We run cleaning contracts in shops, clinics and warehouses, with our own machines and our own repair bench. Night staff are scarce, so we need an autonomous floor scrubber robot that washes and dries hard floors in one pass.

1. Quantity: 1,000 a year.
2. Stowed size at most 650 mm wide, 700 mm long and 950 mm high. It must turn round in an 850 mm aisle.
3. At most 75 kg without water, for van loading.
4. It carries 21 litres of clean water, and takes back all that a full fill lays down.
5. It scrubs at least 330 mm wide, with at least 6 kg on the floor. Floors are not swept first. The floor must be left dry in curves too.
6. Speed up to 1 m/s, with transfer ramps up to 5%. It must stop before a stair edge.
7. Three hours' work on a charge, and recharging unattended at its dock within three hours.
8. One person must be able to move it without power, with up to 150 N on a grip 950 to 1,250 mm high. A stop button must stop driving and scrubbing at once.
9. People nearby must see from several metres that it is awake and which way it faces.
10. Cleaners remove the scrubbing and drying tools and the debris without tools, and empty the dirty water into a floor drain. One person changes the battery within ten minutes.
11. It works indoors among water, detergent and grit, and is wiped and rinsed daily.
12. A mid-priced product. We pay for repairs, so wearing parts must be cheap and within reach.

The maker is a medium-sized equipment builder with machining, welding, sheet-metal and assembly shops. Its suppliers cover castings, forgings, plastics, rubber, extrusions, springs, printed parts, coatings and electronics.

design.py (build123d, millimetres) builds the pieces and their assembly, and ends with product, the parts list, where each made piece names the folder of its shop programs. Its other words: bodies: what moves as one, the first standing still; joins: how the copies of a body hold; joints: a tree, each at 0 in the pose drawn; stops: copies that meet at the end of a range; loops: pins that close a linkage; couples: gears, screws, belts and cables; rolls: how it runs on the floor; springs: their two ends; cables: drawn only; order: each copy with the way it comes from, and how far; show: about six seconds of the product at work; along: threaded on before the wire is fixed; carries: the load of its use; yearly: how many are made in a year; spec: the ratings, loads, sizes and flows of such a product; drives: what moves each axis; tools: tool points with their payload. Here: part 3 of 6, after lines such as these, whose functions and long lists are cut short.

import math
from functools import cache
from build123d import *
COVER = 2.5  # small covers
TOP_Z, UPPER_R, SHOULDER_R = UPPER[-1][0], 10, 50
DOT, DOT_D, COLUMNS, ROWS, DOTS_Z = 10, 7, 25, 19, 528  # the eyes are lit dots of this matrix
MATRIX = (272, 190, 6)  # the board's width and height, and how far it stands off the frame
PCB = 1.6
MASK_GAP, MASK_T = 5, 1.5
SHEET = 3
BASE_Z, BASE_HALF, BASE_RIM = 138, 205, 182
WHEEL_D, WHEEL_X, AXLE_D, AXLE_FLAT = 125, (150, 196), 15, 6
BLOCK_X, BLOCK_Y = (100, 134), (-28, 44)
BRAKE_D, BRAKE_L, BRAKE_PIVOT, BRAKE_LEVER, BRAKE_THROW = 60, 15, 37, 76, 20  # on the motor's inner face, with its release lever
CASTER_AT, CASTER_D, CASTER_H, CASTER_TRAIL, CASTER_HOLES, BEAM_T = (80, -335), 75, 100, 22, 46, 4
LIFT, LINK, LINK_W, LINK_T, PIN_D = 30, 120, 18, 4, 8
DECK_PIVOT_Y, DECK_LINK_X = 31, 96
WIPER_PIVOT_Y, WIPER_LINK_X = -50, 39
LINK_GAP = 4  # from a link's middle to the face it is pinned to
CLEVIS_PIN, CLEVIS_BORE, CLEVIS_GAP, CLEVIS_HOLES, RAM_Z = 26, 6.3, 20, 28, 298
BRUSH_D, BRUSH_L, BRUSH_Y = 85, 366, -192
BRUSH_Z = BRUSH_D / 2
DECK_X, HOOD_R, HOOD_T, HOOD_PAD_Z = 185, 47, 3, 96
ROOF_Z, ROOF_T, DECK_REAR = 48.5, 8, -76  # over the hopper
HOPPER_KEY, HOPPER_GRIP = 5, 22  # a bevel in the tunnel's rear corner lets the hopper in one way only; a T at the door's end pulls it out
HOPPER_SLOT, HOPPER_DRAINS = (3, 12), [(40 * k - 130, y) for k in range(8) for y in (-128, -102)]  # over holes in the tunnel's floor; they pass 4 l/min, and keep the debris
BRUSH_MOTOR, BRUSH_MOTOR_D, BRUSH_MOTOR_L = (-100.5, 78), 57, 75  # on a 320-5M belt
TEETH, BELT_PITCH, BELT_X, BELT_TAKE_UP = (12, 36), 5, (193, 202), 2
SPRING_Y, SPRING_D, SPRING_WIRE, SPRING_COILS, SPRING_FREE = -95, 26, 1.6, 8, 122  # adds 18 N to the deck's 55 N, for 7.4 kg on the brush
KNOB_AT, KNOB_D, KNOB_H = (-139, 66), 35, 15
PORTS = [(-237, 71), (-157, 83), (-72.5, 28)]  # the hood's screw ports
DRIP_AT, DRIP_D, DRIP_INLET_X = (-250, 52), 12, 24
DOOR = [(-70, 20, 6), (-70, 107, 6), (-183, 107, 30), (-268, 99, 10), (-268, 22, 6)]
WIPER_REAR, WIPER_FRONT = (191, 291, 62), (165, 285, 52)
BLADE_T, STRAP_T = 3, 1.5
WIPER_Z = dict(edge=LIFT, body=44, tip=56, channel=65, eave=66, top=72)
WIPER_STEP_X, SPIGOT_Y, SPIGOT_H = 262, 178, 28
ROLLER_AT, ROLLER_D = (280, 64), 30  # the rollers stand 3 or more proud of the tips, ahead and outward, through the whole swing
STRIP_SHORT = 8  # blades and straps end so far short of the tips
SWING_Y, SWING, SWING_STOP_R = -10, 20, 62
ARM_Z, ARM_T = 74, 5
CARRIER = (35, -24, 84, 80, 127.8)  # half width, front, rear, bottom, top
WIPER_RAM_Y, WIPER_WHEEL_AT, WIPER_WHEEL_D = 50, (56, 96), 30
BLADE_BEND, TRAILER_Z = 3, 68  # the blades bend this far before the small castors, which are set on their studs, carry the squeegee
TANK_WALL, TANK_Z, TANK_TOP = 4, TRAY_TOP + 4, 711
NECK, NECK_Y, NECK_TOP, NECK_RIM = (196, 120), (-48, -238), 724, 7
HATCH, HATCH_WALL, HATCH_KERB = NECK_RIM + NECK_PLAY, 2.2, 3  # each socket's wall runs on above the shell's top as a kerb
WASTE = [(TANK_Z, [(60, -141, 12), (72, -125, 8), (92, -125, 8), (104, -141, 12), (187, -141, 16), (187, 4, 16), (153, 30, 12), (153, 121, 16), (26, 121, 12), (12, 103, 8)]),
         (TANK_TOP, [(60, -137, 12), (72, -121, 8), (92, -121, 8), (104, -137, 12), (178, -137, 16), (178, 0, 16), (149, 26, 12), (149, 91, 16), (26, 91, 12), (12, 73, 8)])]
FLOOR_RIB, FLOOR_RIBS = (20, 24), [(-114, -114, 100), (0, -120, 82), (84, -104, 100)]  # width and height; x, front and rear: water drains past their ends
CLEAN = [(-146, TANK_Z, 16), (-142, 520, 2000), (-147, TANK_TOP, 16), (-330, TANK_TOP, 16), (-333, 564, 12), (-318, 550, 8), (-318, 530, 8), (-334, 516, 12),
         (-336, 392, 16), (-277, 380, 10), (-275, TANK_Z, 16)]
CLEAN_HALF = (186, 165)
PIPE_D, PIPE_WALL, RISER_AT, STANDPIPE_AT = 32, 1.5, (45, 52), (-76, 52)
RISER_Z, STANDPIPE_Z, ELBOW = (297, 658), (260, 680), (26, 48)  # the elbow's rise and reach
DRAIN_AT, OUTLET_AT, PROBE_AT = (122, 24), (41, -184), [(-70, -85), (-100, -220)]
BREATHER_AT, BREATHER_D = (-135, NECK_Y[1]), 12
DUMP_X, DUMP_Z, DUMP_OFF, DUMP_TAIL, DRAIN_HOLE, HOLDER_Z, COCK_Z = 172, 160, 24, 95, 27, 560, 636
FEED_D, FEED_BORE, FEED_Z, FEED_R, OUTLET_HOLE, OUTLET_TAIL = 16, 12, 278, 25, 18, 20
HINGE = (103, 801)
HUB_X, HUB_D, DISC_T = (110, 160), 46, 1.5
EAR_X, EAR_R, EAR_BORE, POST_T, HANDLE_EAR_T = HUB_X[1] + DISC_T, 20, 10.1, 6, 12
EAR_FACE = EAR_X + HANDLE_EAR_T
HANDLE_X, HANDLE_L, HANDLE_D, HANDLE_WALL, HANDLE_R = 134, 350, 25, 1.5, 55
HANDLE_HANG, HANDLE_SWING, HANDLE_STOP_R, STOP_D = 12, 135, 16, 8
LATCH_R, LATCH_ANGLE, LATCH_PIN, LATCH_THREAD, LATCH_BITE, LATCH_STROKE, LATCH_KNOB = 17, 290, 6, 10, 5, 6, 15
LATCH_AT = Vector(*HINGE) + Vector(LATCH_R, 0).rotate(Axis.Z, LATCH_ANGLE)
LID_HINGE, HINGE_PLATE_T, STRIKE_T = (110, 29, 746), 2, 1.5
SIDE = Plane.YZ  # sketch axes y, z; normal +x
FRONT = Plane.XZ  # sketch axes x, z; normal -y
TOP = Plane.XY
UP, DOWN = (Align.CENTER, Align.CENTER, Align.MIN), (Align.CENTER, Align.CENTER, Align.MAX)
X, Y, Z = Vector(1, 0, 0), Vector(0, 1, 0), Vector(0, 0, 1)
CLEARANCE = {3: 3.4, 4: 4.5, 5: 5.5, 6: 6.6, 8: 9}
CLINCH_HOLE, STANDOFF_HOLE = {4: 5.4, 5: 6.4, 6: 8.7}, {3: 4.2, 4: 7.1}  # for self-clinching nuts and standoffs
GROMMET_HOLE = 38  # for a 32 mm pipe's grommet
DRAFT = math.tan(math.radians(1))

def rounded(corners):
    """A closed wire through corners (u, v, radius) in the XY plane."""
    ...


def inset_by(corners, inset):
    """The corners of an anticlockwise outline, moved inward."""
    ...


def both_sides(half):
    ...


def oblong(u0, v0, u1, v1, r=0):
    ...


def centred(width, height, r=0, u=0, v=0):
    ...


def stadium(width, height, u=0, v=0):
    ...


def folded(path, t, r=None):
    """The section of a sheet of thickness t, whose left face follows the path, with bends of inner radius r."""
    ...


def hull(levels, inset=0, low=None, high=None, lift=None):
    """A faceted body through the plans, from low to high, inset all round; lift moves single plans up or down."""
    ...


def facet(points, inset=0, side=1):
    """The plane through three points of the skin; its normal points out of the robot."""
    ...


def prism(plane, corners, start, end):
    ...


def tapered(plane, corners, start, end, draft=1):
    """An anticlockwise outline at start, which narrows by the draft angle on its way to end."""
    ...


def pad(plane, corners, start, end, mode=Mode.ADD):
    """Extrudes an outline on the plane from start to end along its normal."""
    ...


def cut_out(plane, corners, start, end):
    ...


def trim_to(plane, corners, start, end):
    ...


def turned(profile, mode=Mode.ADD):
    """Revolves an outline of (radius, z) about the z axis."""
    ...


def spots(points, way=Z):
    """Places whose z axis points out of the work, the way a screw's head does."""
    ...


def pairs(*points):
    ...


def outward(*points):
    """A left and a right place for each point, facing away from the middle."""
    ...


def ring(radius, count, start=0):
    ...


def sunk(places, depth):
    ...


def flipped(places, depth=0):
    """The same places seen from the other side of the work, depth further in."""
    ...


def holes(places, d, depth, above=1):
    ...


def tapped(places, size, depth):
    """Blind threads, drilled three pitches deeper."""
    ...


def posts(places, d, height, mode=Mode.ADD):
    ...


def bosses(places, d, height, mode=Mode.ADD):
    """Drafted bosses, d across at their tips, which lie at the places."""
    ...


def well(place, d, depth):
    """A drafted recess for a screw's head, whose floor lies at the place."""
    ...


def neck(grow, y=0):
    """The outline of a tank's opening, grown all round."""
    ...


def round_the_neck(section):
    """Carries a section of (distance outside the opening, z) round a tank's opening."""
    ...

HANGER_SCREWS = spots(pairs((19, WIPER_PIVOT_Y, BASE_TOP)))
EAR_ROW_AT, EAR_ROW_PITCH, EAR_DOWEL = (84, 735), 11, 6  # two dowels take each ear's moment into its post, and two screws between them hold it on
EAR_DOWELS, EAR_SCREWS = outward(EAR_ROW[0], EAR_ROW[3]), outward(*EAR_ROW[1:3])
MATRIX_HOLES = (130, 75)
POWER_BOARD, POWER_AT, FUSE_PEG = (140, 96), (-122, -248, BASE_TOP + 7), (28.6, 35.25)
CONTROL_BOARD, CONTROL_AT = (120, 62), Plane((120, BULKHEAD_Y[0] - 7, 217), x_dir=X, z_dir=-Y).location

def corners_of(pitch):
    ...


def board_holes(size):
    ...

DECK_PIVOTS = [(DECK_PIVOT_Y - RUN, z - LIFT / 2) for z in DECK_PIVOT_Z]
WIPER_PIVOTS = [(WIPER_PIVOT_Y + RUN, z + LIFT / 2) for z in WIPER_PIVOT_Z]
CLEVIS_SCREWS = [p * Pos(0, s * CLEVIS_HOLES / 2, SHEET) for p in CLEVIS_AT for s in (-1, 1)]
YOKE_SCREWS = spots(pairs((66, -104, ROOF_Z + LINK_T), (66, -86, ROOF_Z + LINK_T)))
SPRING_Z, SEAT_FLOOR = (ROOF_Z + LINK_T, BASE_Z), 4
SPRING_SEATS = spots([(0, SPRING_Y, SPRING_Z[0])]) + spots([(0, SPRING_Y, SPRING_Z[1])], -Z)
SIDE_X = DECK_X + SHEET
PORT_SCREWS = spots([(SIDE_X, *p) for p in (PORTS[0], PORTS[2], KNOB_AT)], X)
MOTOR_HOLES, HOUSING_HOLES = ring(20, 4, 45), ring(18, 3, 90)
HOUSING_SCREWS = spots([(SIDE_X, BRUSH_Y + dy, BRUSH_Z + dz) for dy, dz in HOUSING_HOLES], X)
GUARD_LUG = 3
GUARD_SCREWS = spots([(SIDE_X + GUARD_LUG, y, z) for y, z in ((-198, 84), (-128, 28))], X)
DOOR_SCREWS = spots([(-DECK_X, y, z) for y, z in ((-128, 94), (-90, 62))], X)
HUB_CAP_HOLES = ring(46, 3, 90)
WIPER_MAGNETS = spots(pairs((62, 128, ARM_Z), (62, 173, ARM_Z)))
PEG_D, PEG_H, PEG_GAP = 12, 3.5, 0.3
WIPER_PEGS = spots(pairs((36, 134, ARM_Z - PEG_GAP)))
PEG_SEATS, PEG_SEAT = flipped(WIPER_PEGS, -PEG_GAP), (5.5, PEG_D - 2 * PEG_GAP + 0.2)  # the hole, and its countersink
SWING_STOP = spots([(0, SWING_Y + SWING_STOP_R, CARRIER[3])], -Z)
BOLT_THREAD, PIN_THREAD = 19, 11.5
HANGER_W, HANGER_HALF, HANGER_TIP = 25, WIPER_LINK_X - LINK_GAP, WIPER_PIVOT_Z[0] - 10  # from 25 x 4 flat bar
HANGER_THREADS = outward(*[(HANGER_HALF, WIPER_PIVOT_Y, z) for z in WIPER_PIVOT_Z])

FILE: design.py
def make_squeegee_hanger():
    half, middle = HANGER_HALF, -WIPER_PIVOT_Y
    with BuildPart() as hanger:
        pad(FRONT, folded([(-half, HANGER_TIP), (-half, BASE_Z), (half, BASE_Z), (half, HANGER_TIP)], LINK_T), middle - HANGER_W / 2, middle + HANGER_W / 2)
        holes(HANGER_THREADS, 6, LINK_T)
        holes(sunk(HANGER_SCREWS, SHEET), CLINCH_HOLE[6], LINK_T)
    return hanger.part


CARRIER_SIDE, CARRIER_BORE = oblong(CARRIER[1], CARRIER[3], CARRIER[2], CARRIER[4], 3), (20, 103, 25)
SWING_BORE, BUSH_SEAT, CLEVIS_THREAD = spots([(0, SWING_Y, CARRIER[4])]), 12, 11


def make_squeegee_carrier():
    half, _, _, low, high = CARRIER
    with BuildPart() as carrier:
        pad(SIDE, CARRIER_SIDE, -half, half)
        holes(spots([(half, *CARRIER_BORE[:2])], X), CARRIER_BORE[2], 2 * half)
        holes(SWING_BORE, BUSH_SEAT, high - low)
        tapped(outward(*[(half, *p) for p in WIPER_PIVOTS]) + SWING_STOP, 6, PIN_THREAD)
        tapped(sunk(CLEVIS_SCREWS[6:], SHEET), 5, CLEVIS_THREAD)
    return carrier.part


# ---- Deck, but for its door
PORT_ENDS, PORT_THREAD = outward(*[(DECK_X, *p) for p in (*PORTS, KNOB_AT)]), 15
HOOD_ROOF_THREADS = sunk(YOKE_SCREWS + SPRING_SEATS[:1], LINK_T)
INLET_HOLE, INLET_HOLE_D = spots([(DRIP_INLET_X, DRIP_AT[0], DRIP_AT[1] + 9)]), 9
TUNNEL_Z, TUNNEL_DRAIN_D = 9, 13
TUNNEL_DRAINS = spots([(*p, TUNNEL_Z) for p in HOPPER_DRAINS], -Z)


def hood_section():
    """An aluminium extrusion: the roller's hood, the hopper's tunnel, the drip bar's channel and four screw ports."""
    outer, ports = HOOD_R + HOOD_T, [*PORTS, KNOB_AT]
    with BuildSketch() as section:
        with Locations((BRUSH_Y, BRUSH_Z)):
            Circle(outer)
        Polygon((BRUSH_Y - outer, 20), (BRUSH_Y, 20), (BRUSH_Y, ROOF_Z - ROOF_T), (-100, ROOF_Z - ROOF_T), (-100, 110), (BRUSH_Y - outer, 110), align=None, mode=Mode.INTERSECT)
        add(Face(rounded(oblong(BRUSH_Y - outer, 20, BRUSH_Y - HOOD_R, BRUSH_Z))))
        add(Face(rounded([(BRUSH_Y - 22, 84), (BRUSH_Y + 22, 84), (BRUSH_Y + 22, HOOD_PAD_Z, 1), (BRUSH_Y - 22, HOOD_PAD_Z, 1)])))
        add(Face(rounded([(-146, ROOF_Z), (-146, ROOF_Z - ROOF_T), (DECK_REAR - HOOD_T, ROOF_Z - ROOF_T, 1), (DECK_REAR - HOOD_T, 12 + HOPPER_KEY, 1), (DECK_REAR - HOOD_T - HOPPER_KEY, 12, 1), (-146, 12), (-146, 16, 1), (-149, 16, 1), (-149, TUNNEL_Z, 2), (DECK_REAR, TUNNEL_Z, 3), (DECK_REAR, ROOF_Z, 2)])))
        add(Face(rounded([(KNOB_AT[0] - 8, KNOB_AT[1] - 7), (KNOB_AT[0] + 1, KNOB_AT[1] - 3), (KNOB_AT[0] - 1, KNOB_AT[1] + 3), (KNOB_AT[0] - 11, KNOB_AT[1] - 1)])))
        add(Face(rounded(centred(6, 8, 0, DRIP_AT[0] + 8, DRIP_AT[1] - 1))))
        with Locations(*ports):
            Circle(5)
        with Locations(DRIP_AT):
            Circle(DRIP_D / 2 + 2.6)
            Circle(DRIP_D / 2 + 0.1, mode=Mode.SUBTRACT)
            Rectangle(8, 12, align=(Align.CENTER, Align.MAX), mode=Mode.SUBTRACT)
        with Locations((BRUSH_Y, BRUSH_Z)):
            Circle(HOOD_R, mode=Mode.SUBTRACT)
        with Locations(*ports):
            Circle(2.1, mode=Mode.SUBTRACT)
    return section.sketch


def make_deck_hood():
    with BuildPart() as hood:
        extrude(SIDE * hood_section(), amount=DECK_X, both=True)
        holes(PORT_ENDS, 5, PORT_THREAD)
        holes(sunk(CLEVIS_SCREWS[4:6], SHEET), 5, 11)
        holes(HOOD_ROOF_THREADS, 5, ROOF_T + 1)
        holes(INLET_HOLE, INLET_HOLE_D, 7)
        holes(TUNNEL_DRAINS, TUNNEL_DRAIN_D, HOOD_T)
    return hood.part


def make_deck_yoke():
    inner, low, high = DECK_LINK_X - LINK_GAP - LINK_T, ROOF_Z + LINK_T, DECK_PIVOTS[1][1] + 10
    with BuildPart() as yoke:
        pad(FRONT, folded([(-inner, high), (-inner, low), (inner, low), (inner, high)], LINK_T), -DECK_REAR + 1, 113)
        trim_to(SIDE, [(-113, 40), (DECK_REAR - 1, 40), (DECK_REAR - 1, high, 8), (-99, high, 8), (-113, 76, 8)], -100, 100)
        holes(YOKE_SCREWS + SPRING_SEATS[:1], CLEARANCE[5], 5)
        holes(outward(*[(inner + LINK_T, *p) for p in DECK_PIVOTS]), 6, 5)
    return yoke.part

def make_drive_plate():
    with BuildPart() as plate:
        pad(SIDE, [(-266, 20, 6), (-238, 9, 10), (-66, 9, 6), (-66, 106, 10), (-266, 99, 10)], DECK_X, SIDE_X)
        for (dy, dz), d in (((0, 0), 25.4), *[(p, CLEARANCE[4]) for p in MOTOR_HOLES]):  # the motor slides back to tension the belt
            cut_out(SIDE, stadium(d + 2 * BELT_TAKE_UP, d, BRUSH_MOTOR[0] + dy, BRUSH_MOTOR[1] + dz), DECK_X, SIDE_X)
        holes(spots([(SIDE_X, BRUSH_Y, BRUSH_Z)], X), 24, SHEET)
        holes(PORT_SCREWS, CLEARANCE[5], SHEET)
        holes(HOUSING_SCREWS, CLEARANCE[4], SHEET)
        holes(GUARD_SCREWS, 3, 7)
    return plate.part


def make_door_plate():
    with BuildPart() as plate:
        pad(SIDE, inset_by(DOOR, 0.5), -SIDE_X, -DECK_X)
        holes(spots([(-DECK_X, *p) for p in PORTS[:2]], X), 8.8, SHEET)  # located on two screw heads
        holes(spots([(-DECK_X, *KNOB_AT)], X), CLEARANCE[5], SHEET)
        holes(spots([(-DECK_X, BRUSH_Y, BRUSH_Z)], X), CLEARANCE[5], SHEET)
        holes(DOOR_SCREWS, CLEARANCE[3], SHEET)
    return plate.part


BELT_AT = Plane((0, BRUSH_Y, BRUSH_Z), x_dir=(0, BRUSH_MOTOR[0] - BRUSH_Y, BRUSH_MOTOR[1] - BRUSH_Z), z_dir=X)
BELT_SPAN = math.dist(BRUSH_MOTOR, (BRUSH_Y, BRUSH_Z))
GUARD_R = (34.5, 28)
PULLEY_R = [round(n * BELT_PITCH / math.tau - 0.57, 2) for n in TEETH]  # over the teeth of an HTD 5M pulley


def round_pulleys(large, small):
    """The outline round two circles, on the brush's axis and the motor's."""
    c = (large - small) / BELT_SPAN
    s = math.sqrt(1 - c * c)
    a, b, d, e = (large * c, large * s), (large * c, -large * s), (BELT_SPAN + small * c, -small * s), (BELT_SPAN + small * c, small * s)
    return Wire([Edge.make_three_point_arc(a, (-large, 0), b), Edge.make_line(b, d), Edge.make_three_point_arc(d, (BELT_SPAN + small, 0), e), Edge.make_line(e, a)])


def guard_body(inset=0):
    start, end = SIDE_X - (1 if inset else 0), BELT_X[1] + 5.5 - inset
    body = Solid.make_loft([BELT_AT.offset(x) * round_pulleys(*[r - inset - (x - SIDE_X) * DRAFT for r in GUARD_R]) for x in (start, end)], ruled=True)
    return body.fillet(3.5 - inset, body.edges().group_by(Axis.X)[-1])


def make_belt_guard():
    with BuildPart() as guard:
        add(guard_body())
        for place in GUARD_SCREWS:
            at = BELT_AT.to_local_coords(place.position)
            pad(BELT_AT, oblong(at.X - 7, min(at.Y - 6, 0), at.X + 7, max(at.Y + 6, 0), 4), SIDE_X, SIDE_X + GUARD_LUG)
        add(guard_body(COVER), mode=Mode.SUBTRACT)
        holes(GUARD_SCREWS, CLEARANCE[3], GUARD_LUG)
    return guard.part


HOPPER, HOPPER_Z = oblong(0.3 - DECK_X + HOPPER_GRIP, -146, DECK_X - 0.3, DECK_REAR - HOOD_T - 0.5, 5), (12, ROOF_Z - ROOF_T - 0.4)


def hopper_body(inset=0):
    (low, high), rear = HOPPER_Z, HOPPER[2][1]
    bevel = inset_by([(-160, low - 5), (rear - HOPPER_KEY - 5.5, low - 5), (rear + 9.5, low + HOPPER_KEY + 10), (rear + 9.5, 60), (-160, 60)], inset)
    return tapered(TOP, inset_by(HOPPER, inset), high, low + inset) & prism(SIDE, bevel, -DECK_X, DECK_X)


def make_hopper():
    (end, front, _), rear = HOPPER[0], HOPPER[2][1]
    middle, tip = (front + rear) / 2, end - HOPPER_GRIP
    with BuildPart() as hopper:
        add(hopper_body())
        half = [(end + 1, 1.1), (tip + 2.4, 1.1), (tip + 2.4, 9), (tip, 9)]
        add(tapered(TOP, [(x, middle + dy) for x, dy in half] + [(x, middle - dy) for x, dy in half[::-1]], HOPPER_Z[1], HOPPER_Z[0] + 4, 0.5))
        add([hopper_body(2), hopper_mouth()], mode=Mode.SUBTRACT)
        for at in HOPPER_DRAINS:
            cut_out(TOP, stadium(*HOPPER_SLOT, *at), HOPPER_Z[0], HOPPER_Z[0] + 2)
    return hopper.part


def hopper_mouth():
    start, end = HOPPER[0][0] + 9, HOPPER[1][0] - 11
    return prism(FRONT, [(start + 2, 24, 4), (end - 2, 24, 4), (end, 50), (start, 50)], 140, 150)


# Turned pieces: the outside and the bore as (radius, z), with z rising. Cones on housing, dog and idler hub gather the roller from 5 off.
HOUSING = [(21.5, 0), (22, 0.5), (22, 21), (19, 24)], [(14.5, 0), (14, 0.5), (14, 16), (11, 16), (11, 23.5), (11.5, 24)]
SHAFT = [(5.5, -18), (6, -17.5), (6, 16), (7, 16), (7.5, 16.5), (7.5, 26), (8.5, 26), (10, 27.5), (10, 49), (4, 57)], []
IDLER_HUB = [(23.3, 1), (23.8, 1.5), (23.8, 21), (18.8, 28)], [(11, 1), (11, 7), (13.97, 7), (13.97, 15.5), (14.3, 16), (14.3, 28)]  # its lip traps it between door and bearing
IDLER_STUB = [(7.5, 0), (8, 0.5), (8, 7), (6, 7), (6, 14.3), (5.5, 14.8)], [(2.75, 0), (2.75, 14.8)]
SPRING_SEAT = [(10.5, 0), (11, 0.5), (11, 10), (9.5, 12)], [(2.75, 0), (2.75, SEAT_FLOOR), (5.5, SEAT_FLOOR), (5.5, 12)]
TIP_ROLLER = [(ROLLER_D / 2 - 1, 0), (ROLLER_D / 2, 1), (ROLLER_D / 2, 15), (ROLLER_D / 2 - 1, 16)], [(3.1, 0), (3.1, 11.6), (5.5, 11.6), (5.5, 16)]
HOUSING_THREADS, HOUSING_THREAD, DOG = spots([(dy, dz, 0) for dy, dz in HOUSING_HOLES], -Z), 9, 17
SHAFT_FLAT, SHAFT_FLAT_END = 5, -8  # for the pulley's set screw


def turned_between(outside, bore, mode=Mode.ADD):
    turned([*outside, *(bore or [(0, outside[0][1]), (0, outside[-1][1])])[::-1]], mode)


def make_bearing_housing():
    """Along z from the drive plate inward: two 6001 bearings, then a 15 x 22 x 5 lip seal."""
    with BuildPart() as housing:
        turned_between(*HOUSING)
        tapped(HOUSING_THREADS, 4, HOUSING_THREAD)
    return housing.part


def make_brush_shaft():
    """From 17 mm hexagon bar: the dog that turns the roller, the seal's land and the bearing journal."""
    with BuildPart() as shaft:
        pad(TOP, ring(DOG / math.sqrt(3), 6), SHAFT[0][0][1], SHAFT[0][-1][1])
        turned_between(*SHAFT, Mode.INTERSECT)
        cut_out(TOP, oblong(-10, -10, -SHAFT_FLAT, 10), SHAFT[0][0][1], SHAFT_FLAT_END)
    return shaft.part


def make_idler_hub():
    with BuildPart() as hub:
        turned_between(*IDLER_HUB)
    return hub.part


def make_idler_stub():
    with BuildPart() as stub:
        turned_between(*IDLER_STUB)
    return stub.part


def make_spring_seat():
    with BuildPart() as seat:
        turned_between(*SPRING_SEAT)
    return seat.part


def make_deck_spring():
    with BuildPart() as spring:
        Cylinder(SPRING_D / 2, SPRING_Z[1] - SPRING_Z[0], align=UP)
        Cylinder(SPRING_D / 2 - SPRING_WIRE, SPRING_Z[1] - SPRING_Z[0], align=UP, mode=Mode.SUBTRACT)
    return spring.part


DRIP_L, DRIP_WALL, JET_D = 2 * DECK_X - 6, 3, 1.5
DRIP_JETS, DRIP_PORT = spots([((k - 3.5) * 44, 0, -DRIP_D / 2) for k in range(8)], -Z), spots([(DRIP_INLET_X, 0, DRIP_D / 2)])


def make_drip_bar():
    with BuildPart() as bar:
        Cylinder(DRIP_D / 2, DRIP_L, rotation=(0, 90, 0))
        Cylinder(DRIP_D / 2 - DRIP_WALL, DRIP_L, rotation=(0, 90, 0), mode=Mode.SUBTRACT)
        holes(DRIP_JETS, JET_D, 4)
        holes(DRIP_PORT, 5, 5.5)
    return bar.part


# ---- Squeegee
def blade_arc(arc):
    """The centre in y, the radius and the half angle of a blade's face."""
    middle, x, y = arc
    r = (x ** 2 + (middle - y) ** 2) / (2 * (middle - y))
    return middle - r, r, math.asin(x / r)


def on_arc(arc, angle, grow=0):
    centre, r, _ = blade_arc(arc)
    return Vector((r + grow) * math.sin(angle), centre + (r + grow) * math.cos(angle))


def between_arcs(rear, front, rear_grow, front_grow, reach=None):
    """The outline between two arcs, out to their tips or to x = reach."""
    ends = []
    for arc, grow in ((rear, rear_grow), (front, front_grow)):
        _, r, angle = blade_arc(arc)
        angle = math.asin(reach / r) if reach else angle
        ends.append([on_arc(arc, a, grow) for a in (angle, 0, -angle)])
    return Wire([Edge.make_three_point_arc(*ends[0]), Edge.make_line(ends[0][2], ends[1][2]), Edge.make_three_point_arc(*ends[1][::-1]), Edge.make_line(ends[1][0], ends[0][0])])


def wiper_layer(low, high, grow_low, grow_high, reach=(None, None)):
    return Solid.make_loft([Pos(0, 0, z) * between_arcs(WIPER_REAR, WIPER_FRONT, g, -g, x) for z, g, x in zip((low, high), (grow_low, grow_high), reach)], ruled=True)


def blade_screws(arc, way, places):
    r = blade_arc(arc)[1]
    return [Plane(on_arc(arc, a, way * (BLADE_T + STRAP_T)) + Z * 50, x_dir=Z, z_dir=Vector(math.sin(a), math.cos(a)) * way).location for x in places for a in (-math.asin(x / r), math.asin(x / r))]


REAR_BLADE_SCREWS, FRONT_BLADE_SCREWS = blade_screws(WIPER_REAR, 1, (50, 160, 240)), blade_screws(WIPER_FRONT, -1, (50, 135, 256))


def wiper_tips():
    return [prism(FRONT, [(s * (WIPER_STEP_X + 1), WIPER_Z["tip"]), (s * 310, WIPER_Z["tip"]), (s * 310, 80), (s * WIPER_STEP_X, 80)], -130, -20) for s in (-1, 1)]


INNER_BLADE_SCREWS, OUTER_BLADE_SCREWS = REAR_BLADE_SCREWS[:4] + FRONT_BLADE_SCREWS[:4], REAR_BLADE_SCREWS[4:] + FRONT_BLADE_SCREWS[4:]
WIPER_PLATFORM = both_sides([(78, 113, 12), (78, 166, 0)])  # carries the front pair of magnets, so that the blades' drag can't tip the squeegee off
ROLLER_THREADS, MAGNET = spots(pairs((*ROLLER_AT, WIPER_Z["tip"]))), (20.2, 3)


def squeegee_casting():
    z = WIPER_Z
    with BuildPart() as body:
        add(wiper_layer(z["body"], z["eave"], -0.6, 0))
        add(wiper_layer(z["eave"], z["top"], BLADE_T + STRAP_T, BLADE_T + STRAP_T - 0.2))
        add(tapered(TOP, WIPER_PLATFORM, z["eave"], z["top"], 2))
        bosses(WIPER_PEGS, PEG_D + 2, 2)
        bosses(flipped(WIPER_MAGNETS[:2], 10), 26, 2)
        with Locations((0, SPIGOT_Y, z["top"])):
            Cone(16.4, 15.6, SPIGOT_H, align=UP)  # for a 32 mm suction hose
        add(wiper_tips(), mode=Mode.SUBTRACT)
        channel = wiper_layer(z["body"] - 1, z["channel"], -4.5, -5.1, (196, 195))
        add(channel.fillet(3, [e for e in channel.edges() if e.bounding_box().size.Z > 10]), mode=Mode.SUBTRACT)
        add(spigot_bore(), mode=Mode.SUBTRACT)
        add([well(p, MAGNET[0], MAGNET[1]) for p in sunk(WIPER_MAGNETS, MAGNET[1] + 2)], mode=Mode.SUBTRACT)
    return body.part


def make_squeegee_body():
    with BuildPart() as body:
        add(squeegee_casting())
        holes(INNER_BLADE_SCREWS, 4, 12, -2)
        holes(OUTER_BLADE_SCREWS, 4, 24, -2)
        holes(WIPER_PEGS, 5, 9)
        holes(ROLLER_THREADS, 5, 13)
    return body.part


def spigot_bore():
    return Solid.make_cone(11.2, 12.2, 37, Plane((0, SPIGOT_Y, WIPER_Z["channel"])))


# Blades and straps: the arc, their two faces' distance from it, their lower and upper edge, their screws
REAR_BLADE = (WIPER_REAR, 0, BLADE_T, WIPER_Z["edge"], WIPER_Z["eave"], REAR_BLADE_SCREWS)
FRONT_BLADE = (WIPER_FRONT, 0, -BLADE_T, WIPER_Z["edge"], WIPER_Z["eave"], FRONT_BLADE_SCREWS)
REAR_STRAP = (WIPER_REAR, BLADE_T, BLADE_T + STRAP_T, WIPER_Z["body"], WIPER_Z["eave"] - 1, REAR_BLADE_SCREWS)
FRONT_STRAP = (WIPER_FRONT, -BLADE_T, -BLADE_T - STRAP_T, WIPER_Z["body"], WIPER_Z["eave"] - 1, FRONT_BLADE_SCREWS)
STRIP_STEP_X, NOTCH, NOTCHES = WIPER_STEP_X - 3, (5, 6), blade_screws(WIPER_FRONT, -1, (25, 80, 140, 210))


def strip_angle(arc):
    """Half the angle that a blade or strap covers."""
    _, r, half = blade_arc(arc)
    return half - STRIP_SHORT / r


def curved_strip(arc, near, far, low, top, screws):
    """A blade or its strap, stepped down at the tips."""
    with BuildPart() as strip:
        for reach, high in ((on_arc(arc, strip_angle(arc)).X, WIPER_Z["tip"]), (STRIP_STEP_X, top)):
            extrude(Pos(0, 0, low) * Face(between_arcs(arc, arc, max(near, far), min(near, far), reach)), amount=high - low, dir=Z)
        holes(screws, CLEARANCE[4], 6)
    return strip.part


def make_rear_blade():
    return curved_strip(*REAR_BLADE)


def make_front_blade():
    with BuildPart() as blade:
        add(curved_strip(*FRONT_BLADE))
        with Locations(*[p * Pos(WIPER_Z["edge"] - 50, 0, -3) for p in NOTCHES]):
            Box(2 * NOTCH[1], NOTCH[0], 8, mode=Mode.SUBTRACT)  # notches let the water in
    return blade.part


def make_rear_strap():
    return curved_strip(*REAR_STRAP)


def make_front_strap():
    return curved_strip(*FRONT_STRAP)


def arc_slot(radius, start, sweep, width=STOP_D + 0.2):
    """The face of an arc for a stop pin, which meets its ends."""
    at = lambda r, a: Vector(r, 0).rotate(Axis.Z, a)
    end, w = start + sweep, width / 2
    return Face(Wire([Edge.make_three_point_arc(at(radius + w, start), at(radius + w, start + sweep / 2), at(radius + w, end)), Edge.make_three_point_arc(at(radius + w, end), at(radius, end) + at(w, end + 90), at(radius - w, end)),
                      Edge.make_three_point_arc(at(radius - w, end), at(radius - w, start + sweep / 2), at(radius - w, start)), Edge.make_three_point_arc(at(radius - w, start), at(radius, start) + at(w, start - 90), at(radius + w, start))]))


def make_squeegee_arm():
    """Swings under the carrier; the shoulder screw in its slot stops it, and its head carries the arm when that is pressed down."""
    top = ARM_Z + ARM_T
    with BuildPart() as arm:
        pad(TOP, both_sides([(19, -28, 16), (45, 60, 30), (69, 88, 20), (78, 113, 20), (78, 187, 8), (26, 187, 8), (26, 150, 14)]), ARM_Z, top)
        cut_out(TOP, both_sides([(20, 76, 8), (40, 114, 6)]), ARM_Z, top)
        holes(spots([(0, SWING_Y, top)]), 8, ARM_T)
        holes(spots(pairs((*WIPER_WHEEL_AT, top))), 6, ARM_T)
        with Locations(*PEG_SEATS):
            CounterSinkHole(PEG_SEAT[0] / 2, PEG_SEAT[1] / 2, counter_sink_angle=90)
        extrude(Pos(0, SWING_Y, ARM_Z) * arc_slot(SWING_STOP_R, 90 - SWING, 2 * SWING), amount=ARM_T, dir=Z, mode=Mode.SUBTRACT)
    return arm.part


def make_tip_roller():
    with BuildPart() as roller:
        turned_between(*TIP_ROLLER)
    return roller.part


# ---- Tanks and air
def add_neck(body, y, inset):
    roof, top = TANK_TOP - inset, NECK_TOP - inset
    pad(TOP, neck(NECK_RIM - inset, y), roof - 1, top)
    fillet(body.edges(Select.NEW).filter_by_position(Axis.Z, roof - 0.1, roof + 0.1), 2 + inset)
    fillet(body.edges().group_by(Axis.Z)[-1], 5 - inset)


@cache
def waste_body(inset=0):
    floor, (width, height) = TANK_Z + inset, FLOOR_RIB
    with BuildPart() as body:
        add(hull(WASTE, inset, floor, TANK_TOP - inset))
        rims = body.edges().group_by(Axis.Z)
        fillet(rims[0] + rims[-1], 10 - inset)
        add_neck(body, NECK_Y[0], inset)
        ribs = [tapered(TOP, stadium(width + 2 * inset, rear - front + 2 * inset, x, (front + rear) / 2), TANK_Z - 1, floor + height, 3) for x, front, rear in FLOOR_RIBS]
        add([rib.fillet(3 + inset, rib.edges().group_by(Axis.Z)[-1]) for rib in ribs], mode=Mode.SUBTRACT)
        fillet([e for wire in body.faces().sort_by(Axis.Z)[0].inner_wires() for e in wire.edges()], 4.5 - inset)
    return body.part


@cache
def clean_body(inset=0):
    with BuildPart() as body:
        pad(SIDE, inset_by(CLEAN, inset), -200, 200)
        walls = [facet([(CLEAN_HALF[0], 0, TANK_Z), (CLEAN_HALF[0], -100, TANK_Z), (CLEAN_HALF[1], 0, TANK_TOP)], inset, side) for side in (-1, 1)]
        for wall in walls:
            split(bisect_by=wall, keep=Keep.BOTTOM)
        fillet([e for e in body.edges() if e.bounding_box().size.X < 100], 10 - inset)
        add_neck(body, NECK_Y[1], inset)
    return body.part


def floor_ports(*ports):
    return [(spots([(*at, TANK_Z)], -Z)[0], d) for at, d in ports]


WASTE_PORTS = floor_ports((RISER_AT, GROMMET_HOLE), (STANDPIPE_AT, GROMMET_HOLE), (DRAIN_AT, DRAIN_HOLE), (PROBE_AT[0], 16.5))
CLEAN_PORTS = floor_ports((OUTLET_AT, OUTLET_HOLE), (PROBE_AT[1], 16.5))
BREATHER = spots([(*BREATHER_AT, TANK_TOP)])[0]


def tank(body, ports, neck_y):
    with BuildPart() as shell:
        add(body())
        add(body(TANK_WALL), mode=Mode.SUBTRACT)
        cut_out(TOP, neck(0, neck_y), TANK_TOP, NECK_TOP)
        for place, d in ports:
            holes([place], d, 8)
    return shell.part


def make_waste_tank():
    return tank(waste_body, WASTE_PORTS, NECK_Y[0])


def make_clean_tank():
    return tank(clean_body, [*CLEAN_PORTS, (BREATHER, BREATHER_D)], NECK_Y[1])


# Round the opening, as distances outside it: the collar's flange, its squeeze, its bore, its lip, its ledge, and the cap's plug
SEAL_FLANGE, SEAL_SQUEEZE, SEAL_BORE, SEAL_LIP, SEAL_LEDGE, CAP_PLUG = 3.5, 0.5, -2.2, -5.6, -9, -5
SEAL_T, LEDGE_DEPTH, CAP_DEPTH, CAP_GRIP = 2, 16, 15, 14
WALL_SCATTER = 0.8  # how far the tank's wall may be off
FLAP_T, FLAP_PRESS, FLAP_OVERHANG, FLAP_DROOP = 1.2, 0.3, 8, 2.5  # the flap reaches past the shell's kerb by twice the 4 that a neck can stand off centre
FLAP_Z, FLAP_EAVE = TOP_Z + HATCH_KERB - FLAP_PRESS - NECK_TOP, HATCH + HATCH_WALL - 0.2
SEAL_FLAP = [(HATCH, FLAP_Z), (FLAP_EAVE, FLAP_Z), (FLAP_EAVE + FLAP_OVERHANG, FLAP_Z - FLAP_DROOP)]  # its underside, over the kerb and out to its edge


def make_tank_seal():
    """Pressed into the neck, with its flange on z = 0. Its barb is a ramp, which grips a wall of 3.2 to 4.8. Its flap rises as a funnel and lies over the shell's kerb,
    so a spill runs either into the tank or onto the shell's top outside the kerb. On a low tank the flap bends up; on a high one it still roofs the kerb.
    The cap bends its thin lip by 0.5, and lifts out with about 10 N."""
    fit, thin, thick = SEAL_SQUEEZE, WALL_SCATTER - TANK_WALL, -WALL_SCATTER - TANK_WALL
    flap = [*SEAL_FLAP, *[(u, z + FLAP_T) for u, z in SEAL_FLAP[:0:-1]], (HATCH - FLAP_T / 2, FLAP_Z + FLAP_T)]
    with BuildPart() as seal:
        round_the_neck([(fit, 0), (SEAL_FLANGE, 0), *flap, (SEAL_FLANGE, SEAL_T, 1), (SEAL_BORE, SEAL_T, 1), (SEAL_BORE, -2), (SEAL_LIP, -6), (SEAL_LIP, -7),
                        (SEAL_BORE - 0.8, -4.4), (SEAL_BORE, -4.4), (SEAL_BORE, -LEDGE_DEPTH), (SEAL_LEDGE, -LEDGE_DEPTH), (SEAL_LEDGE, -LEDGE_DEPTH - SEAL_T), (fit, -LEDGE_DEPTH - SEAL_T, 2),
                        (fit, thick - 3), (fit + 1, thick - 0.2), (fit, thin)])
    return seal.part


def cap_grip(inset=0):
    body = tapered(TOP, centred(CAP_GRIP - 2 * inset, NECK[1] + 2 * CAP_PLUG - 1.5 - 2 * inset, 5 - inset), (0 if inset else 1) - CAP_DEPTH, COVER - inset)
    return body.fillet(3.5 - inset, body.edges().group_by(Axis.Z)[-1])


def make_tank_cap():
    """A dished plug with a hollow bar across it to lift it by; its flange lies on z = 0."""
    middle, floor, wall = -NECK[1] / 2, -CAP_DEPTH, CAP_PLUG - COVER
    with BuildPart() as cap:
        round_the_neck([(middle, floor), (CAP_PLUG - 0.3, floor, 3), (CAP_PLUG, 0), (3, 0), (3, COVER, 1), (wall, COVER, 2), (wall - 0.3, floor + COVER, 1), (middle, floor + COVER)])
        add(cap_grip())
        add(cap_grip(COVER), mode=Mode.SUBTRACT)
    return cap.part


def pipe(length):
    with BuildPart() as tube:
        Cylinder(PIPE_D / 2, length, align=UP)
        Cylinder(PIPE_D / 2 - PIPE_WALL, length, align=UP, mode=Mode.SUBTRACT)
    return tube.part


def make_riser():
    return pipe(RISER_Z[1] - RISER_Z[0])


def make_standpipe():
    return pipe(STANDPIPE_Z[1] - STANDPIPE_Z[0])


BASKET_R, BASKET_DEPTH, BASKET_T = NECK[1] / 2 + SEAL_LEDGE - 0.5, 78, 2
BASKET_END = (NECK[0] - NECK[1]) / 2 + BASKET_R
BASKET = [(2, -BASKET_R, 8), (BASKET_END, -BASKET_R, BASKET_R), (BASKET_END, BASKET_R, BASKET_R), (2, BASKET_R, 8)]


def basket_windows():
    """One faces the elbow's spout; the other lets the air out, and two fingers in under the rim."""
    spout = prism(FRONT, [(RISER_AT[0] - 17, -42, 12), (RISER_AT[0] + 17, -42, 12), (RISER_AT[0] + 18, 5), (RISER_AT[0] - 18, 5)], -NECK[1] / 2, -30)
    grip = prism(SIDE, both_sides([(30, -32, 8), (31, 5)]), -5, 10)
    return [window & tapered(TOP, BASKET, 0, -BASKET_DEPTH).fuse(tapered(TOP, BASKET, 0, BASKET_T, -1)) for window in (spout, grip)]


def make_debris_basket():
    """Its rim lies with z = 0 on the collar's ledge, under the cap, and it lifts straight out; the float is seen and reached through the open half."""
    with BuildPart() as basket:
        pad(TOP, neck(SEAL_LIP - 0.2), 0, BASKET_T)
        cut_out(TOP, [(6 - BASKET_END, 6 - BASKET_R, BASKET_R - 6), (-6, 6 - BASKET_R, 6), (-6, BASKET_R - 6, 6), (6 - BASKET_END, BASKET_R - 6, BASKET_R - 6)], 0, BASKET_T)
        add(tapered(TOP, BASKET, 0, -BASKET_DEPTH))
        add([tapered(TOP, inset_by(BASKET, BASKET_T), BASKET_T, BASKET_T - BASKET_DEPTH), *basket_windows()], mode=Mode.SUBTRACT)
        for k in range(8):
            cut_out(TOP, stadium(3, 80 - 8 * max(k - 3, 0), 14 + 8 * k), -BASKET_DEPTH, BASKET_T - BASKET_DEPTH)
    return basket.part


def make_hinge_plate():
    """Bonded under the lid, it spreads a hinge's torque; the screws lie on its x axis."""
    with BuildPart() as plate:
        pad(TOP, oblong(-64, -56, 24, 16, 4), 0, HINGE_PLATE_T)
        holes(spots([(dx, 0, HINGE_PLATE_T) for dx in (-13, 13)]), CLEARANCE[5], HINGE_PLATE_T)
    return plate.part


# ---- Handle. At each side a screw in the pin's end draws the hub, through disc springs, against a friction disc on the ear:
# 600 N give 2.6 N m a side, three times the handle's own moment, and 15 N at the grip move it.
HANG = Vector(0, math.sin(math.radians(HANDLE_HANG)), -math.cos(math.radians(HANDLE_HANG)))
HUB_AT = [Plane((s * HUB_X[0], *HINGE), x_dir=HANG, z_dir=X * s).location for s in (-1, 1)]
HANDLE_AT = Plane((0, *HINGE), x_dir=X, z_dir=X.cross(HANG)).location
TUBE_PAST, PIN_CLEAR, PIN_FLANGE_T = 11, 10.5, 4
PIN_FLANGE_HOLES, PIN_FLATS = [(14 * math.cos(math.radians(a)), 14 * math.sin(math.radians(a))) for a in (-22, 22)], 19  # a flat clears the latch
PIN_AT = [p * Rot(0, 0, side * (LATCH_ANGLE + 90)) for side, p in zip((-1, 1), outward((EAR_FACE, *HINGE)))]
PIN_SCREWS = [PIN_AT[k] * Pos(*p, PIN_FLANGE_T) for p in PIN_FLANGE_HOLES for k in (0, 1)]
LATCH_PLACE = Plane((EAR_FACE, LATCH_AT.X, LATCH_AT.Y), x_dir=Y, z_dir=X).location * Rot(0, 0, LATCH_ANGLE + 90)


def make_handle():
    with BuildPart() as handle:
        with BuildLine() as path:
            FilletPolyline((-HANDLE_X, -TUBE_PAST), (-HANDLE_X, HANDLE_L), (HANDLE_X, HANDLE_L), (HANDLE_X, -TUBE_PAST), radius=HANDLE_R)
        with BuildSketch(Plane((-HANDLE_X, -TUBE_PAST, 0), z_dir=Y)):
            Circle(HANDLE_D / 2)
            Circle(HANDLE_D / 2 - HANDLE_WALL, mode=Mode.SUBTRACT)
        sweep(path=path.line)
        holes(outward((HANDLE_X + 15, 0, 0)), PIN_CLEAR, 30)
    return handle.part


HUB_L, PIN_L, HUB_WELL, BUSH_L = HUB_X[1] - HUB_X[0], 42 + HANDLE_EAR_T, 8.5, 10
HANDLE_HUB = ([(HUB_D / 2 - 2, 0), (HUB_D / 2, 2), (HUB_D / 2, HUB_L - 1), (HUB_D / 2 - 1, HUB_L)],
              [(9.5, 0), (9.5, HUB_WELL), (PIN_CLEAR / 2, HUB_WELL), (PIN_CLEAR / 2, HUB_L - BUSH_L), (BUSH_SEAT / 2, HUB_L - BUSH_L), (BUSH_SEAT / 2, HUB_L)])
HANDLE_PIN = [(4.5, -PIN_L), (5, 0.5 - PIN_L), (5, 0), (17.5, 0), (18, 0.5), (18, PIN_FLANGE_T - 0.5), (17.5, PIN_FLANGE_T)], []
TUBE_SOCKET, HUB_DOWEL, HUB_MAGNET = spots([(HUB_D / 2, 0, HANDLE_X - HUB_X[0])], X), spots([(-HANDLE_STOP_R, 0, HUB_L)]), spots([(15, 0, 0)], -Z)
LATCH_HOLES = spots([Vector(LATCH_R, 0, HUB_L).rotate(Axis.Z, LATCH_ANGLE - 270 - HANDLE_HANG - raised) for raised in (0, HANDLE_SWING)])
LATCH_HOLE = (LATCH_PIN + 0.2, LATCH_BITE + 2)
SOCKET_D, DOWEL_DEPTH, PIN_THREADS, HUB_MAGNET_HOLE = HANDLE_D + 0.2, 11, (12, 7), (6.1, 3.2)


def make_handle_hub():
    """Along z from its inner face; the tube goes in along x."""
    with BuildPart() as hub:
        turned_between(*HANDLE_HUB)
        holes(TUBE_SOCKET, SOCKET_D, HUB_D / 2 + TUBE_PAST)
        holes(HUB_DOWEL, STOP_D, DOWEL_DEPTH)
        holes(HUB_MAGNET, *HUB_MAGNET_HOLE)
        holes(LATCH_HOLES, *LATCH_HOLE)
    return hub.part


def make_handle_pin():
    """Its flange lies on z = 0 against the ear, and carries the tower's cover."""
    with BuildPart() as pin:
        turned_between(*HANDLE_PIN)
        trim_to(TOP, centred(40, PIN_FLATS), -PIN_L, PIN_FLANGE_T)
        tapped(spots([(0, 0, -PIN_L)], -Z), 6, PIN_THREADS[0])
        tapped(spots([(0, 0, PIN_FLANGE_T)]), 4, PIN_THREADS[1])
        holes(spots([(*p, PIN_FLANGE_T) for p in PIN_FLANGE_HOLES]), CLEARANCE[4], PIN_FLANGE_T)
    return pin.part


def make_handle_ear():
    """Lies on x = 0 to HANDLE_EAR_T; the ends of its notch stop the dowel in the hub."""
    (y, z), w, start = HINGE, STOP_D / 2 + 0.1, 90 + HANDLE_HANG
    track = [Vector(y, z) + Vector(HANDLE_STOP_R, 0).rotate(Axis.Z, start + HANDLE_SWING * k / 4) for k in range(5)]
    with BuildPart() as ear:
        pad(SIDE, [(77, TOP_Z + 2, 3), (104, TOP_Z + 2, 3), (104, 750, 10), (y + 30.5, z + EAR_R, EAR_R), (83, z + EAR_R), (77, 765)], 0, HANDLE_EAR_T)
        extrude(Plane((0, y, z), x_dir=Y, z_dir=X) * arc_slot(HANDLE_STOP_R, start, HANDLE_SWING), amount=HANDLE_EAR_T, dir=X, mode=Mode.SUBTRACT)
        first, last = track[0], track[-1]
        cut_out(SIDE, [(first.X + w, first.Y), (first.X + w, 830), (70, 830), (70, last.Y - w), (last.X, last.Y - w), *[(p.X, p.Y) for p in track[::-1]]], 0, HANDLE_EAR_T)
        holes(sunk(EAR_SCREWS[1::2], EAR_X), CLEARANCE[5], HANDLE_EAR_T)
        holes(sunk(EAR_DOWELS[1::2], EAR_X), EAR_DOWEL, HANDLE_EAR_T)
        holes(spots([(HANDLE_EAR_T, *HINGE)], X), EAR_BORE, HANDLE_EAR_T)
        holes(sunk(PIN_SCREWS[1::2], EAR_X + PIN_FLANGE_T), 4, HANDLE_EAR_T)
        holes(sunk([LATCH_PLACE], EAR_X), LATCH_THREAD, HANDLE_EAR_T)
    return ear.part


# ---- Face and boards
DOTS = [((c - COLUMNS // 2) * DOT, (r - ROWS // 2) * DOT) for r in range(ROWS) for c in range(COLUMNS)]
MATRIX_FIXINGS = corners_of((2 * MATRIX_HOLES[0], 2 * MATRIX_HOLES[1]))
MASK, MASK_HOLES = centred(MATRIX[0], MATRIX[1] + 4, 3), [(p, d) for points, d in ((DOTS, DOT_D), (MATRIX_FIXINGS, CLEARANCE[3])) for p in points]


def make_dot_mask():
    with BuildPart() as mask:
        openings = [Pos(*p) * Wire.make_circle(d / 2) for p, d in MASK_HOLES]
        extrude(Face(rounded(MASK), openings), amount=MASK_T, dir=Z, clean=False)
    return mask.part


def board(size, fixings, pegs=()):
    with BuildPart() as pcb:
        pad(TOP, centred(*size, 3), 0, PCB)
        holes(spots([(*p, PCB) for p in fixings]), 3.2, PCB)
        for peg in pegs:
            holes(spots([(*peg, PCB)]), 2.4, PCB)
    return pcb.part


def make_face_board():
    return board(MATRIX[:2], MATRIX_FIXINGS)


def make_power_board():
    return board(POWER_BOARD, board_holes(POWER_BOARD), [FUSE_PEG])


def make_control_board():
    return board(CONTROL_BOARD, board_holes(CONTROL_BOARD))


# ---- Standard parts, to their sizes
def button_screw(d, length):  # ISO 7380
    head, height = {3: 5.7, 4: 7.6, 5: 9.5, 6: 10.5, 8: 14}[d], 0.55 * d
    with BuildPart() as screw:
        turned([(0, -length), (d * 0.4, -length), (d / 2, d * 0.1 - length), (d / 2, 0), (head / 2, 0), (head / 2, height * 0.2), (head * 0.4, height * 0.7), (head * 0.25, height), (0, height)])
        cut_out(TOP, ring(d * 0.36, 6), height * 0.4, height)
    return screw.part


def cap_screw(d, length):  # ISO 4762
    head = {5: 8.5, 8: 13}[d]
    with BuildPart() as screw:
        turned([(0, -length), (d * 0.4, -length), (d / 2, d * 0.1 - length), (d / 2, 0), (head / 2, 0), (head / 2, d * 0.9), (head / 2 - d * 0.1, d), (0, d)])
        cut_out(TOP, ring(d * 0.44, 6), d * 0.45, d)
    return screw.part


def countersunk_screw(d, length):  # ISO 10642
    head = 1.12 * d
    with BuildPart() as screw:
        turned([(0, -length), (d * 0.4, -length), (d / 2, d * 0.1 - length), (d / 2, d / 2 - head), (head, 0), (0, 0)])
        cut_out(TOP, ring(d * 0.36, 6), -d * 0.45, 0)
    return screw.part

def make_locating_pin():
    """A cone with a hexagon socket; its shoulder lies on z = 0."""
    r = PEG_D / 2
    with BuildPart() as pin:
        turned([(0, -8), (2, -8), (2.5, -7.5), (2.5, 0), (r, 0), (r - PEG_H, PEG_H), (0, PEG_H)])
        cut_out(TOP, ring(2.5 / math.sqrt(3), 6), 0.5, PEG_H)
    return pin.part


def tapping_screw(d, length):
    head, height = 1.9 * d, 0.83 * d
    with BuildPart() as screw:
        turned([(0, -length), (d * 0.1, -length), (d / 2, d * 0.8 - length), (d / 2, 0), (head / 2, 0), (head / 2, height * 0.58), (head * 0.33, height), (0, height)])
        for size in ((d, 0.8), (0.8, d)):
            cut_out(TOP, centred(*size), height * 0.5, height)
    return screw.part


def sleeve(outside, bore, low, high):
    with BuildPart() as part:
        turned([(bore / 2, low), (outside / 2, low), (outside / 2, high), (bore / 2, high)])
    return part.part


def lathed(*profile):
    with BuildPart() as part:
        turned(list(profile))
    return part.part


def hexagon_nut(flats, bore, height):
    with BuildPart() as nut:
        pad(TOP, ring(flats / math.sqrt(3), 6), 0, height)
        holes(spots([(0, 0, height)]), bore, height)
    return nut.part


def make_knob_bolt():  # ISO 4017 M5x30
    with BuildPart() as bolt:
        pad(TOP, ring(8 / math.sqrt(3), 6), 0, 3.5)
        Cylinder(2.5, 30, align=DOWN)
    return bolt.part


def shoulder_screw(d, length, thread, thread_length, head, height):
    with BuildPart() as screw:
        r = d / 2 - 0.02
        turned([(0, -length - thread_length), (thread / 2, -length - thread_length), (thread / 2, -length), (r, -length), (r, 0), (head / 2, 0), (head / 2, height - 0.5), (head / 2 - 0.5, height), (0, height)])
        cut_out(TOP, ring(d * 0.29, 6), height * 0.4, height)
    return screw.part


def spacer_stud(length):
    """An M4 hexagon spacer, male and female; its shoulder lies on z = 0."""
    with BuildPart() as spacer:
        pad(TOP, ring(7 / math.sqrt(3), 6), 0, length)
        Cylinder(2, 6, align=DOWN)
        holes(spots([(0, 0, length)]), 4, 10)
    return spacer.part


def flanged_bush(bore, outside, length, flange, flange_t):
    """Its flange lies on z = 0, its sleeve below."""
    inner, outer = bore / 2 + 0.03, outside / 2 + 0.025
    return lathed((inner, -length), (outer - 0.3, -length), (outer, 0.5 - length), (outer, 0), (flange / 2, 0), (flange / 2, flange_t), (inner, flange_t))


def grommet(bore, outside, wall, flange, flange_t, nose=3):
    """Rubber, as moulded; its flange lies on z = 0, and its barb catches behind the wall below."""
    r = outside / 2
    return lathed((bore / 2, -wall - nose), (r - 0.4, -wall - nose), (r + 0.7, -wall), (r, -wall), (r, 0), (flange / 2, 0), (flange / 2, flange_t), (bore / 2, flange_t))


def bung(hole):
    """The outline of a rubber bung, squeezed by a sixth of its wall, from its flange under z = 0 to its barb inside the tank."""
    r = hole / 2 + 0.5
    return (r + 3.3, -6), (r + 3.3, 0), (r, 0), (r, TANK_WALL), (r + 0.7, TANK_WALL), (r - 1, TANK_WALL + 4)


def make_stop_dowel():  # ISO 2338 8x16
    return lathed((0, 0), (3.2, 0), (4, 0.8), (4, 15.2), (3.2, 16), (0, 16))


def make_ear_dowel():  # ground to p6, so that it is tight in a reamed hole; an M4 screw in its end draws it out
    r, length = (EAR_DOWEL + 0.02) / 2, HANDLE_EAR_T + POST_T
    return lathed((0, -length), (r - 0.3, -length), (r, 1.2 - length), (r, -0.8), (r - 0.3, 0), (2, 0), (2, -6), (0, -6))


def clinch_nut(size):
    body, height = {4: (7.9, 2), 5: (8.7, 2), 6: (11, 4)}[size]
    return lathed((size / 2, -0.9), (CLINCH_HOLE[size] / 2, -0.9), (CLINCH_HOLE[size] / 2, 0), (body / 2, 0), (body / 2, height), (size / 2, height))


def lock_nut(size):  # ISO 10511
    flats, hexagon, height = {4: (7, 3.2, 5), 5: (8, 4.7, 6.2)}[size]
    with BuildPart() as nut:
        pad(TOP, ring(flats / math.sqrt(3), 6), 0, hexagon)
        Cylinder(flats * 0.45, height, align=UP)
        holes(spots([(0, 0, height)]), size, height)
    return nut.part


def hose_clip(d):
    """A worm-drive clip, round z."""
    with BuildPart() as clip:
        turned([(d / 2, -4.5), (d / 2 + 0.7, -4.5), (d / 2 + 0.7, 4.5), (d / 2, 4.5)])
        posts(spots([(d / 2 + 4.3, -9, 0)], Y), 8, 18)
    return clip.part


def make_e_clip():  # DIN 6799 5
    with BuildPart() as clip:
        turned([(2.5, 0), (5.5, 0), (5.5, 0.7), (2.5, 0.7)])
        cut_out(TOP, [(0, -2.05), (6, -3), (6, 3), (0, 2.05)], 0, 0.7)
    return clip.part


def make_hub_stator():
    """Along z from the wheel's inner face outward: axle with its flat, the brake's housing with the pin of its lever, and the wound stator."""
    end, r = BLOCK_X[0] - WHEEL_X[0], BRAKE_D / 2
    with BuildPart() as stator:
        turned([(3.5, end), (AXLE_D / 2, end), (AXLE_D / 2, -BRAKE_L), (r, -BRAKE_L, 2), (r, -0.5), (10, -0.5), (10, 8), (39, 8), (39, 34), (10, 34), (10, 41), (0, 41), (0, 0), (3.5, 0)])
        cut_out(TOP, oblong(-10, -10, 10, -AXLE_FLAT), end, -BRAKE_L)
        pad(TOP, oblong(-8, r - 6, 8, BRAKE_PIVOT + 8, 6), -BRAKE_L, -10)
        posts(spots([(0, BRAKE_PIVOT, -10)]), 6, 4.1)
        posts(spots([(0, BRAKE_PIVOT, -5.9)]), 10, 1.5)
    return stator.part


def make_brake_lever():
    """Down, the springs brake the wheel; lifted past centre, it frees the wheel of a robot without power."""
    with BuildPart() as lever:
        pad(TOP, oblong(-6, -6, BRAKE_LEVER, 6, 6), -2, 2)
        holes(spots([(0, 0, 2)]), 6.1, 4)
    return lever.part


def make_lever_switch():
    """Stands on the brake's housing, about the lever's pin. The lever, down, presses its plunger; lifted by 2 degrees, it opens the contact."""
    with BuildPart() as switch:
        pad(TOP, oblong(14, -22, 36, -8, 2), -5, 5)
        holes(spots([(0, -BRAKE_PIVOT, 5)]), BRAKE_D, 10)
        posts(spots([(30, -8, 0)], Y), 4, 2)
    return switch.part


def make_hub_rotor():
    width = WHEEL_X[1] - WHEEL_X[0]
    with BuildPart() as rotor:
        turned([(10.05, 0), (52, 0), (52, width), (0, width), (0, 41.1), (10.05, 41.1), (10.05, 35), (39.5, 35), (39.5, 7), (10.05, 7)])
        holes(spots([(*p, width) for p in HUB_CAP_HOLES]), 3, 7)
    return rotor.part


def make_tyre():
    width = WHEEL_X[1] - WHEEL_X[0]
    return lathed((52, 0), (WHEEL_D / 2, 0, 7), (WHEEL_D / 2, width, 7), (52, width))


def make_caster_plate():
    with BuildPart() as plate:
        pad(TOP, centred(60, 60, 5), -2.5, 0)
        turned([(0, -14.5), (10, -14.5), (10, -12.1), (6, -12.1), (6, -7), (22, -7), (22, -2), (0, -2)])
        holes(spots([(*p, 0) for p in ring(CASTER_HOLES / math.sqrt(2), 4, 45)]), CLEARANCE[6], 3)
    return plate.part


def make_caster_fork():
    axle = CASTER_D / 2 - CASTER_H
    with BuildPart() as fork:
        turned([(6.05, -12), (23, -12), (23, -7.1), (6.05, -7.1)])
        for x in (-16.5, 14):
            pad(SIDE, [(-15, -11), (CASTER_TRAIL - 6, axle - 9, 6), (CASTER_TRAIL + 11, axle - 9, 8), (15, -11)], x, x + 2.5)
        posts(spots([(-16, CASTER_TRAIL, axle)], X), 8, 32)
    return fork.part


def make_caster_wheel():
    r = CASTER_D / 2
    return lathed((4.05, -13.9), (10, -13.9), (12, -6), (26, -6), (28, -12.5), (r, -12.5, 5), (r, 12.5, 5), (28, 12.5), (26, 6), (12, 6), (10, 13.9), (4.05, 13.9))


def make_trailing_fork():
    """A small fixed castor with an M6 stud; its shoulder lies on z = 0."""
    axle = LIFT + BLADE_BEND + WIPER_WHEEL_D / 2 - TRAILER_Z
    with BuildPart() as fork:
        pad(FRONT, folded([(-9.5, axle - 6), (-9.5, 0), (9.5, 0), (9.5, axle - 6)], 2), -9, 9)
        Cylinder(3, 16, align=UP)
        posts(spots([(-9, 0, axle)], X), 5, 18)
    return fork.part


def make_trailing_wheel():
    return lathed((2.55, -7.4), (6, -7.4), (6, -6), (WIPER_WHEEL_D / 2, -6, 3), (WIPER_WHEEL_D / 2, 6, 3), (6, 6), (6, 7.4), (2.55, 7.4))


def ram_eye():
    Cylinder(8, CLEVIS_GAP - 0.4, rotation=(0, 90, 0))
    holes(spots([(CLEVIS_GAP / 2, 0, 0)], X), 6.1, CLEVIS_GAP)


def make_actuator_case():
    """Hangs down from its eye."""
    with BuildPart() as case:
        turned([(0, -4), (7, -4), (7, -24), (18, -24, 2), (18, -96, 2), (12, -100), (12, -118), (8.05, -118), (8.05, -34), (0, -34)])
        ram_eye()
    return case.part


def make_actuator_rod():
    with BuildPart() as rod:
        turned([(0, 4), (7, 4), (7, 10), (8, 12), (8, 99), (0, 99)])
        ram_eye()
    return rod.part
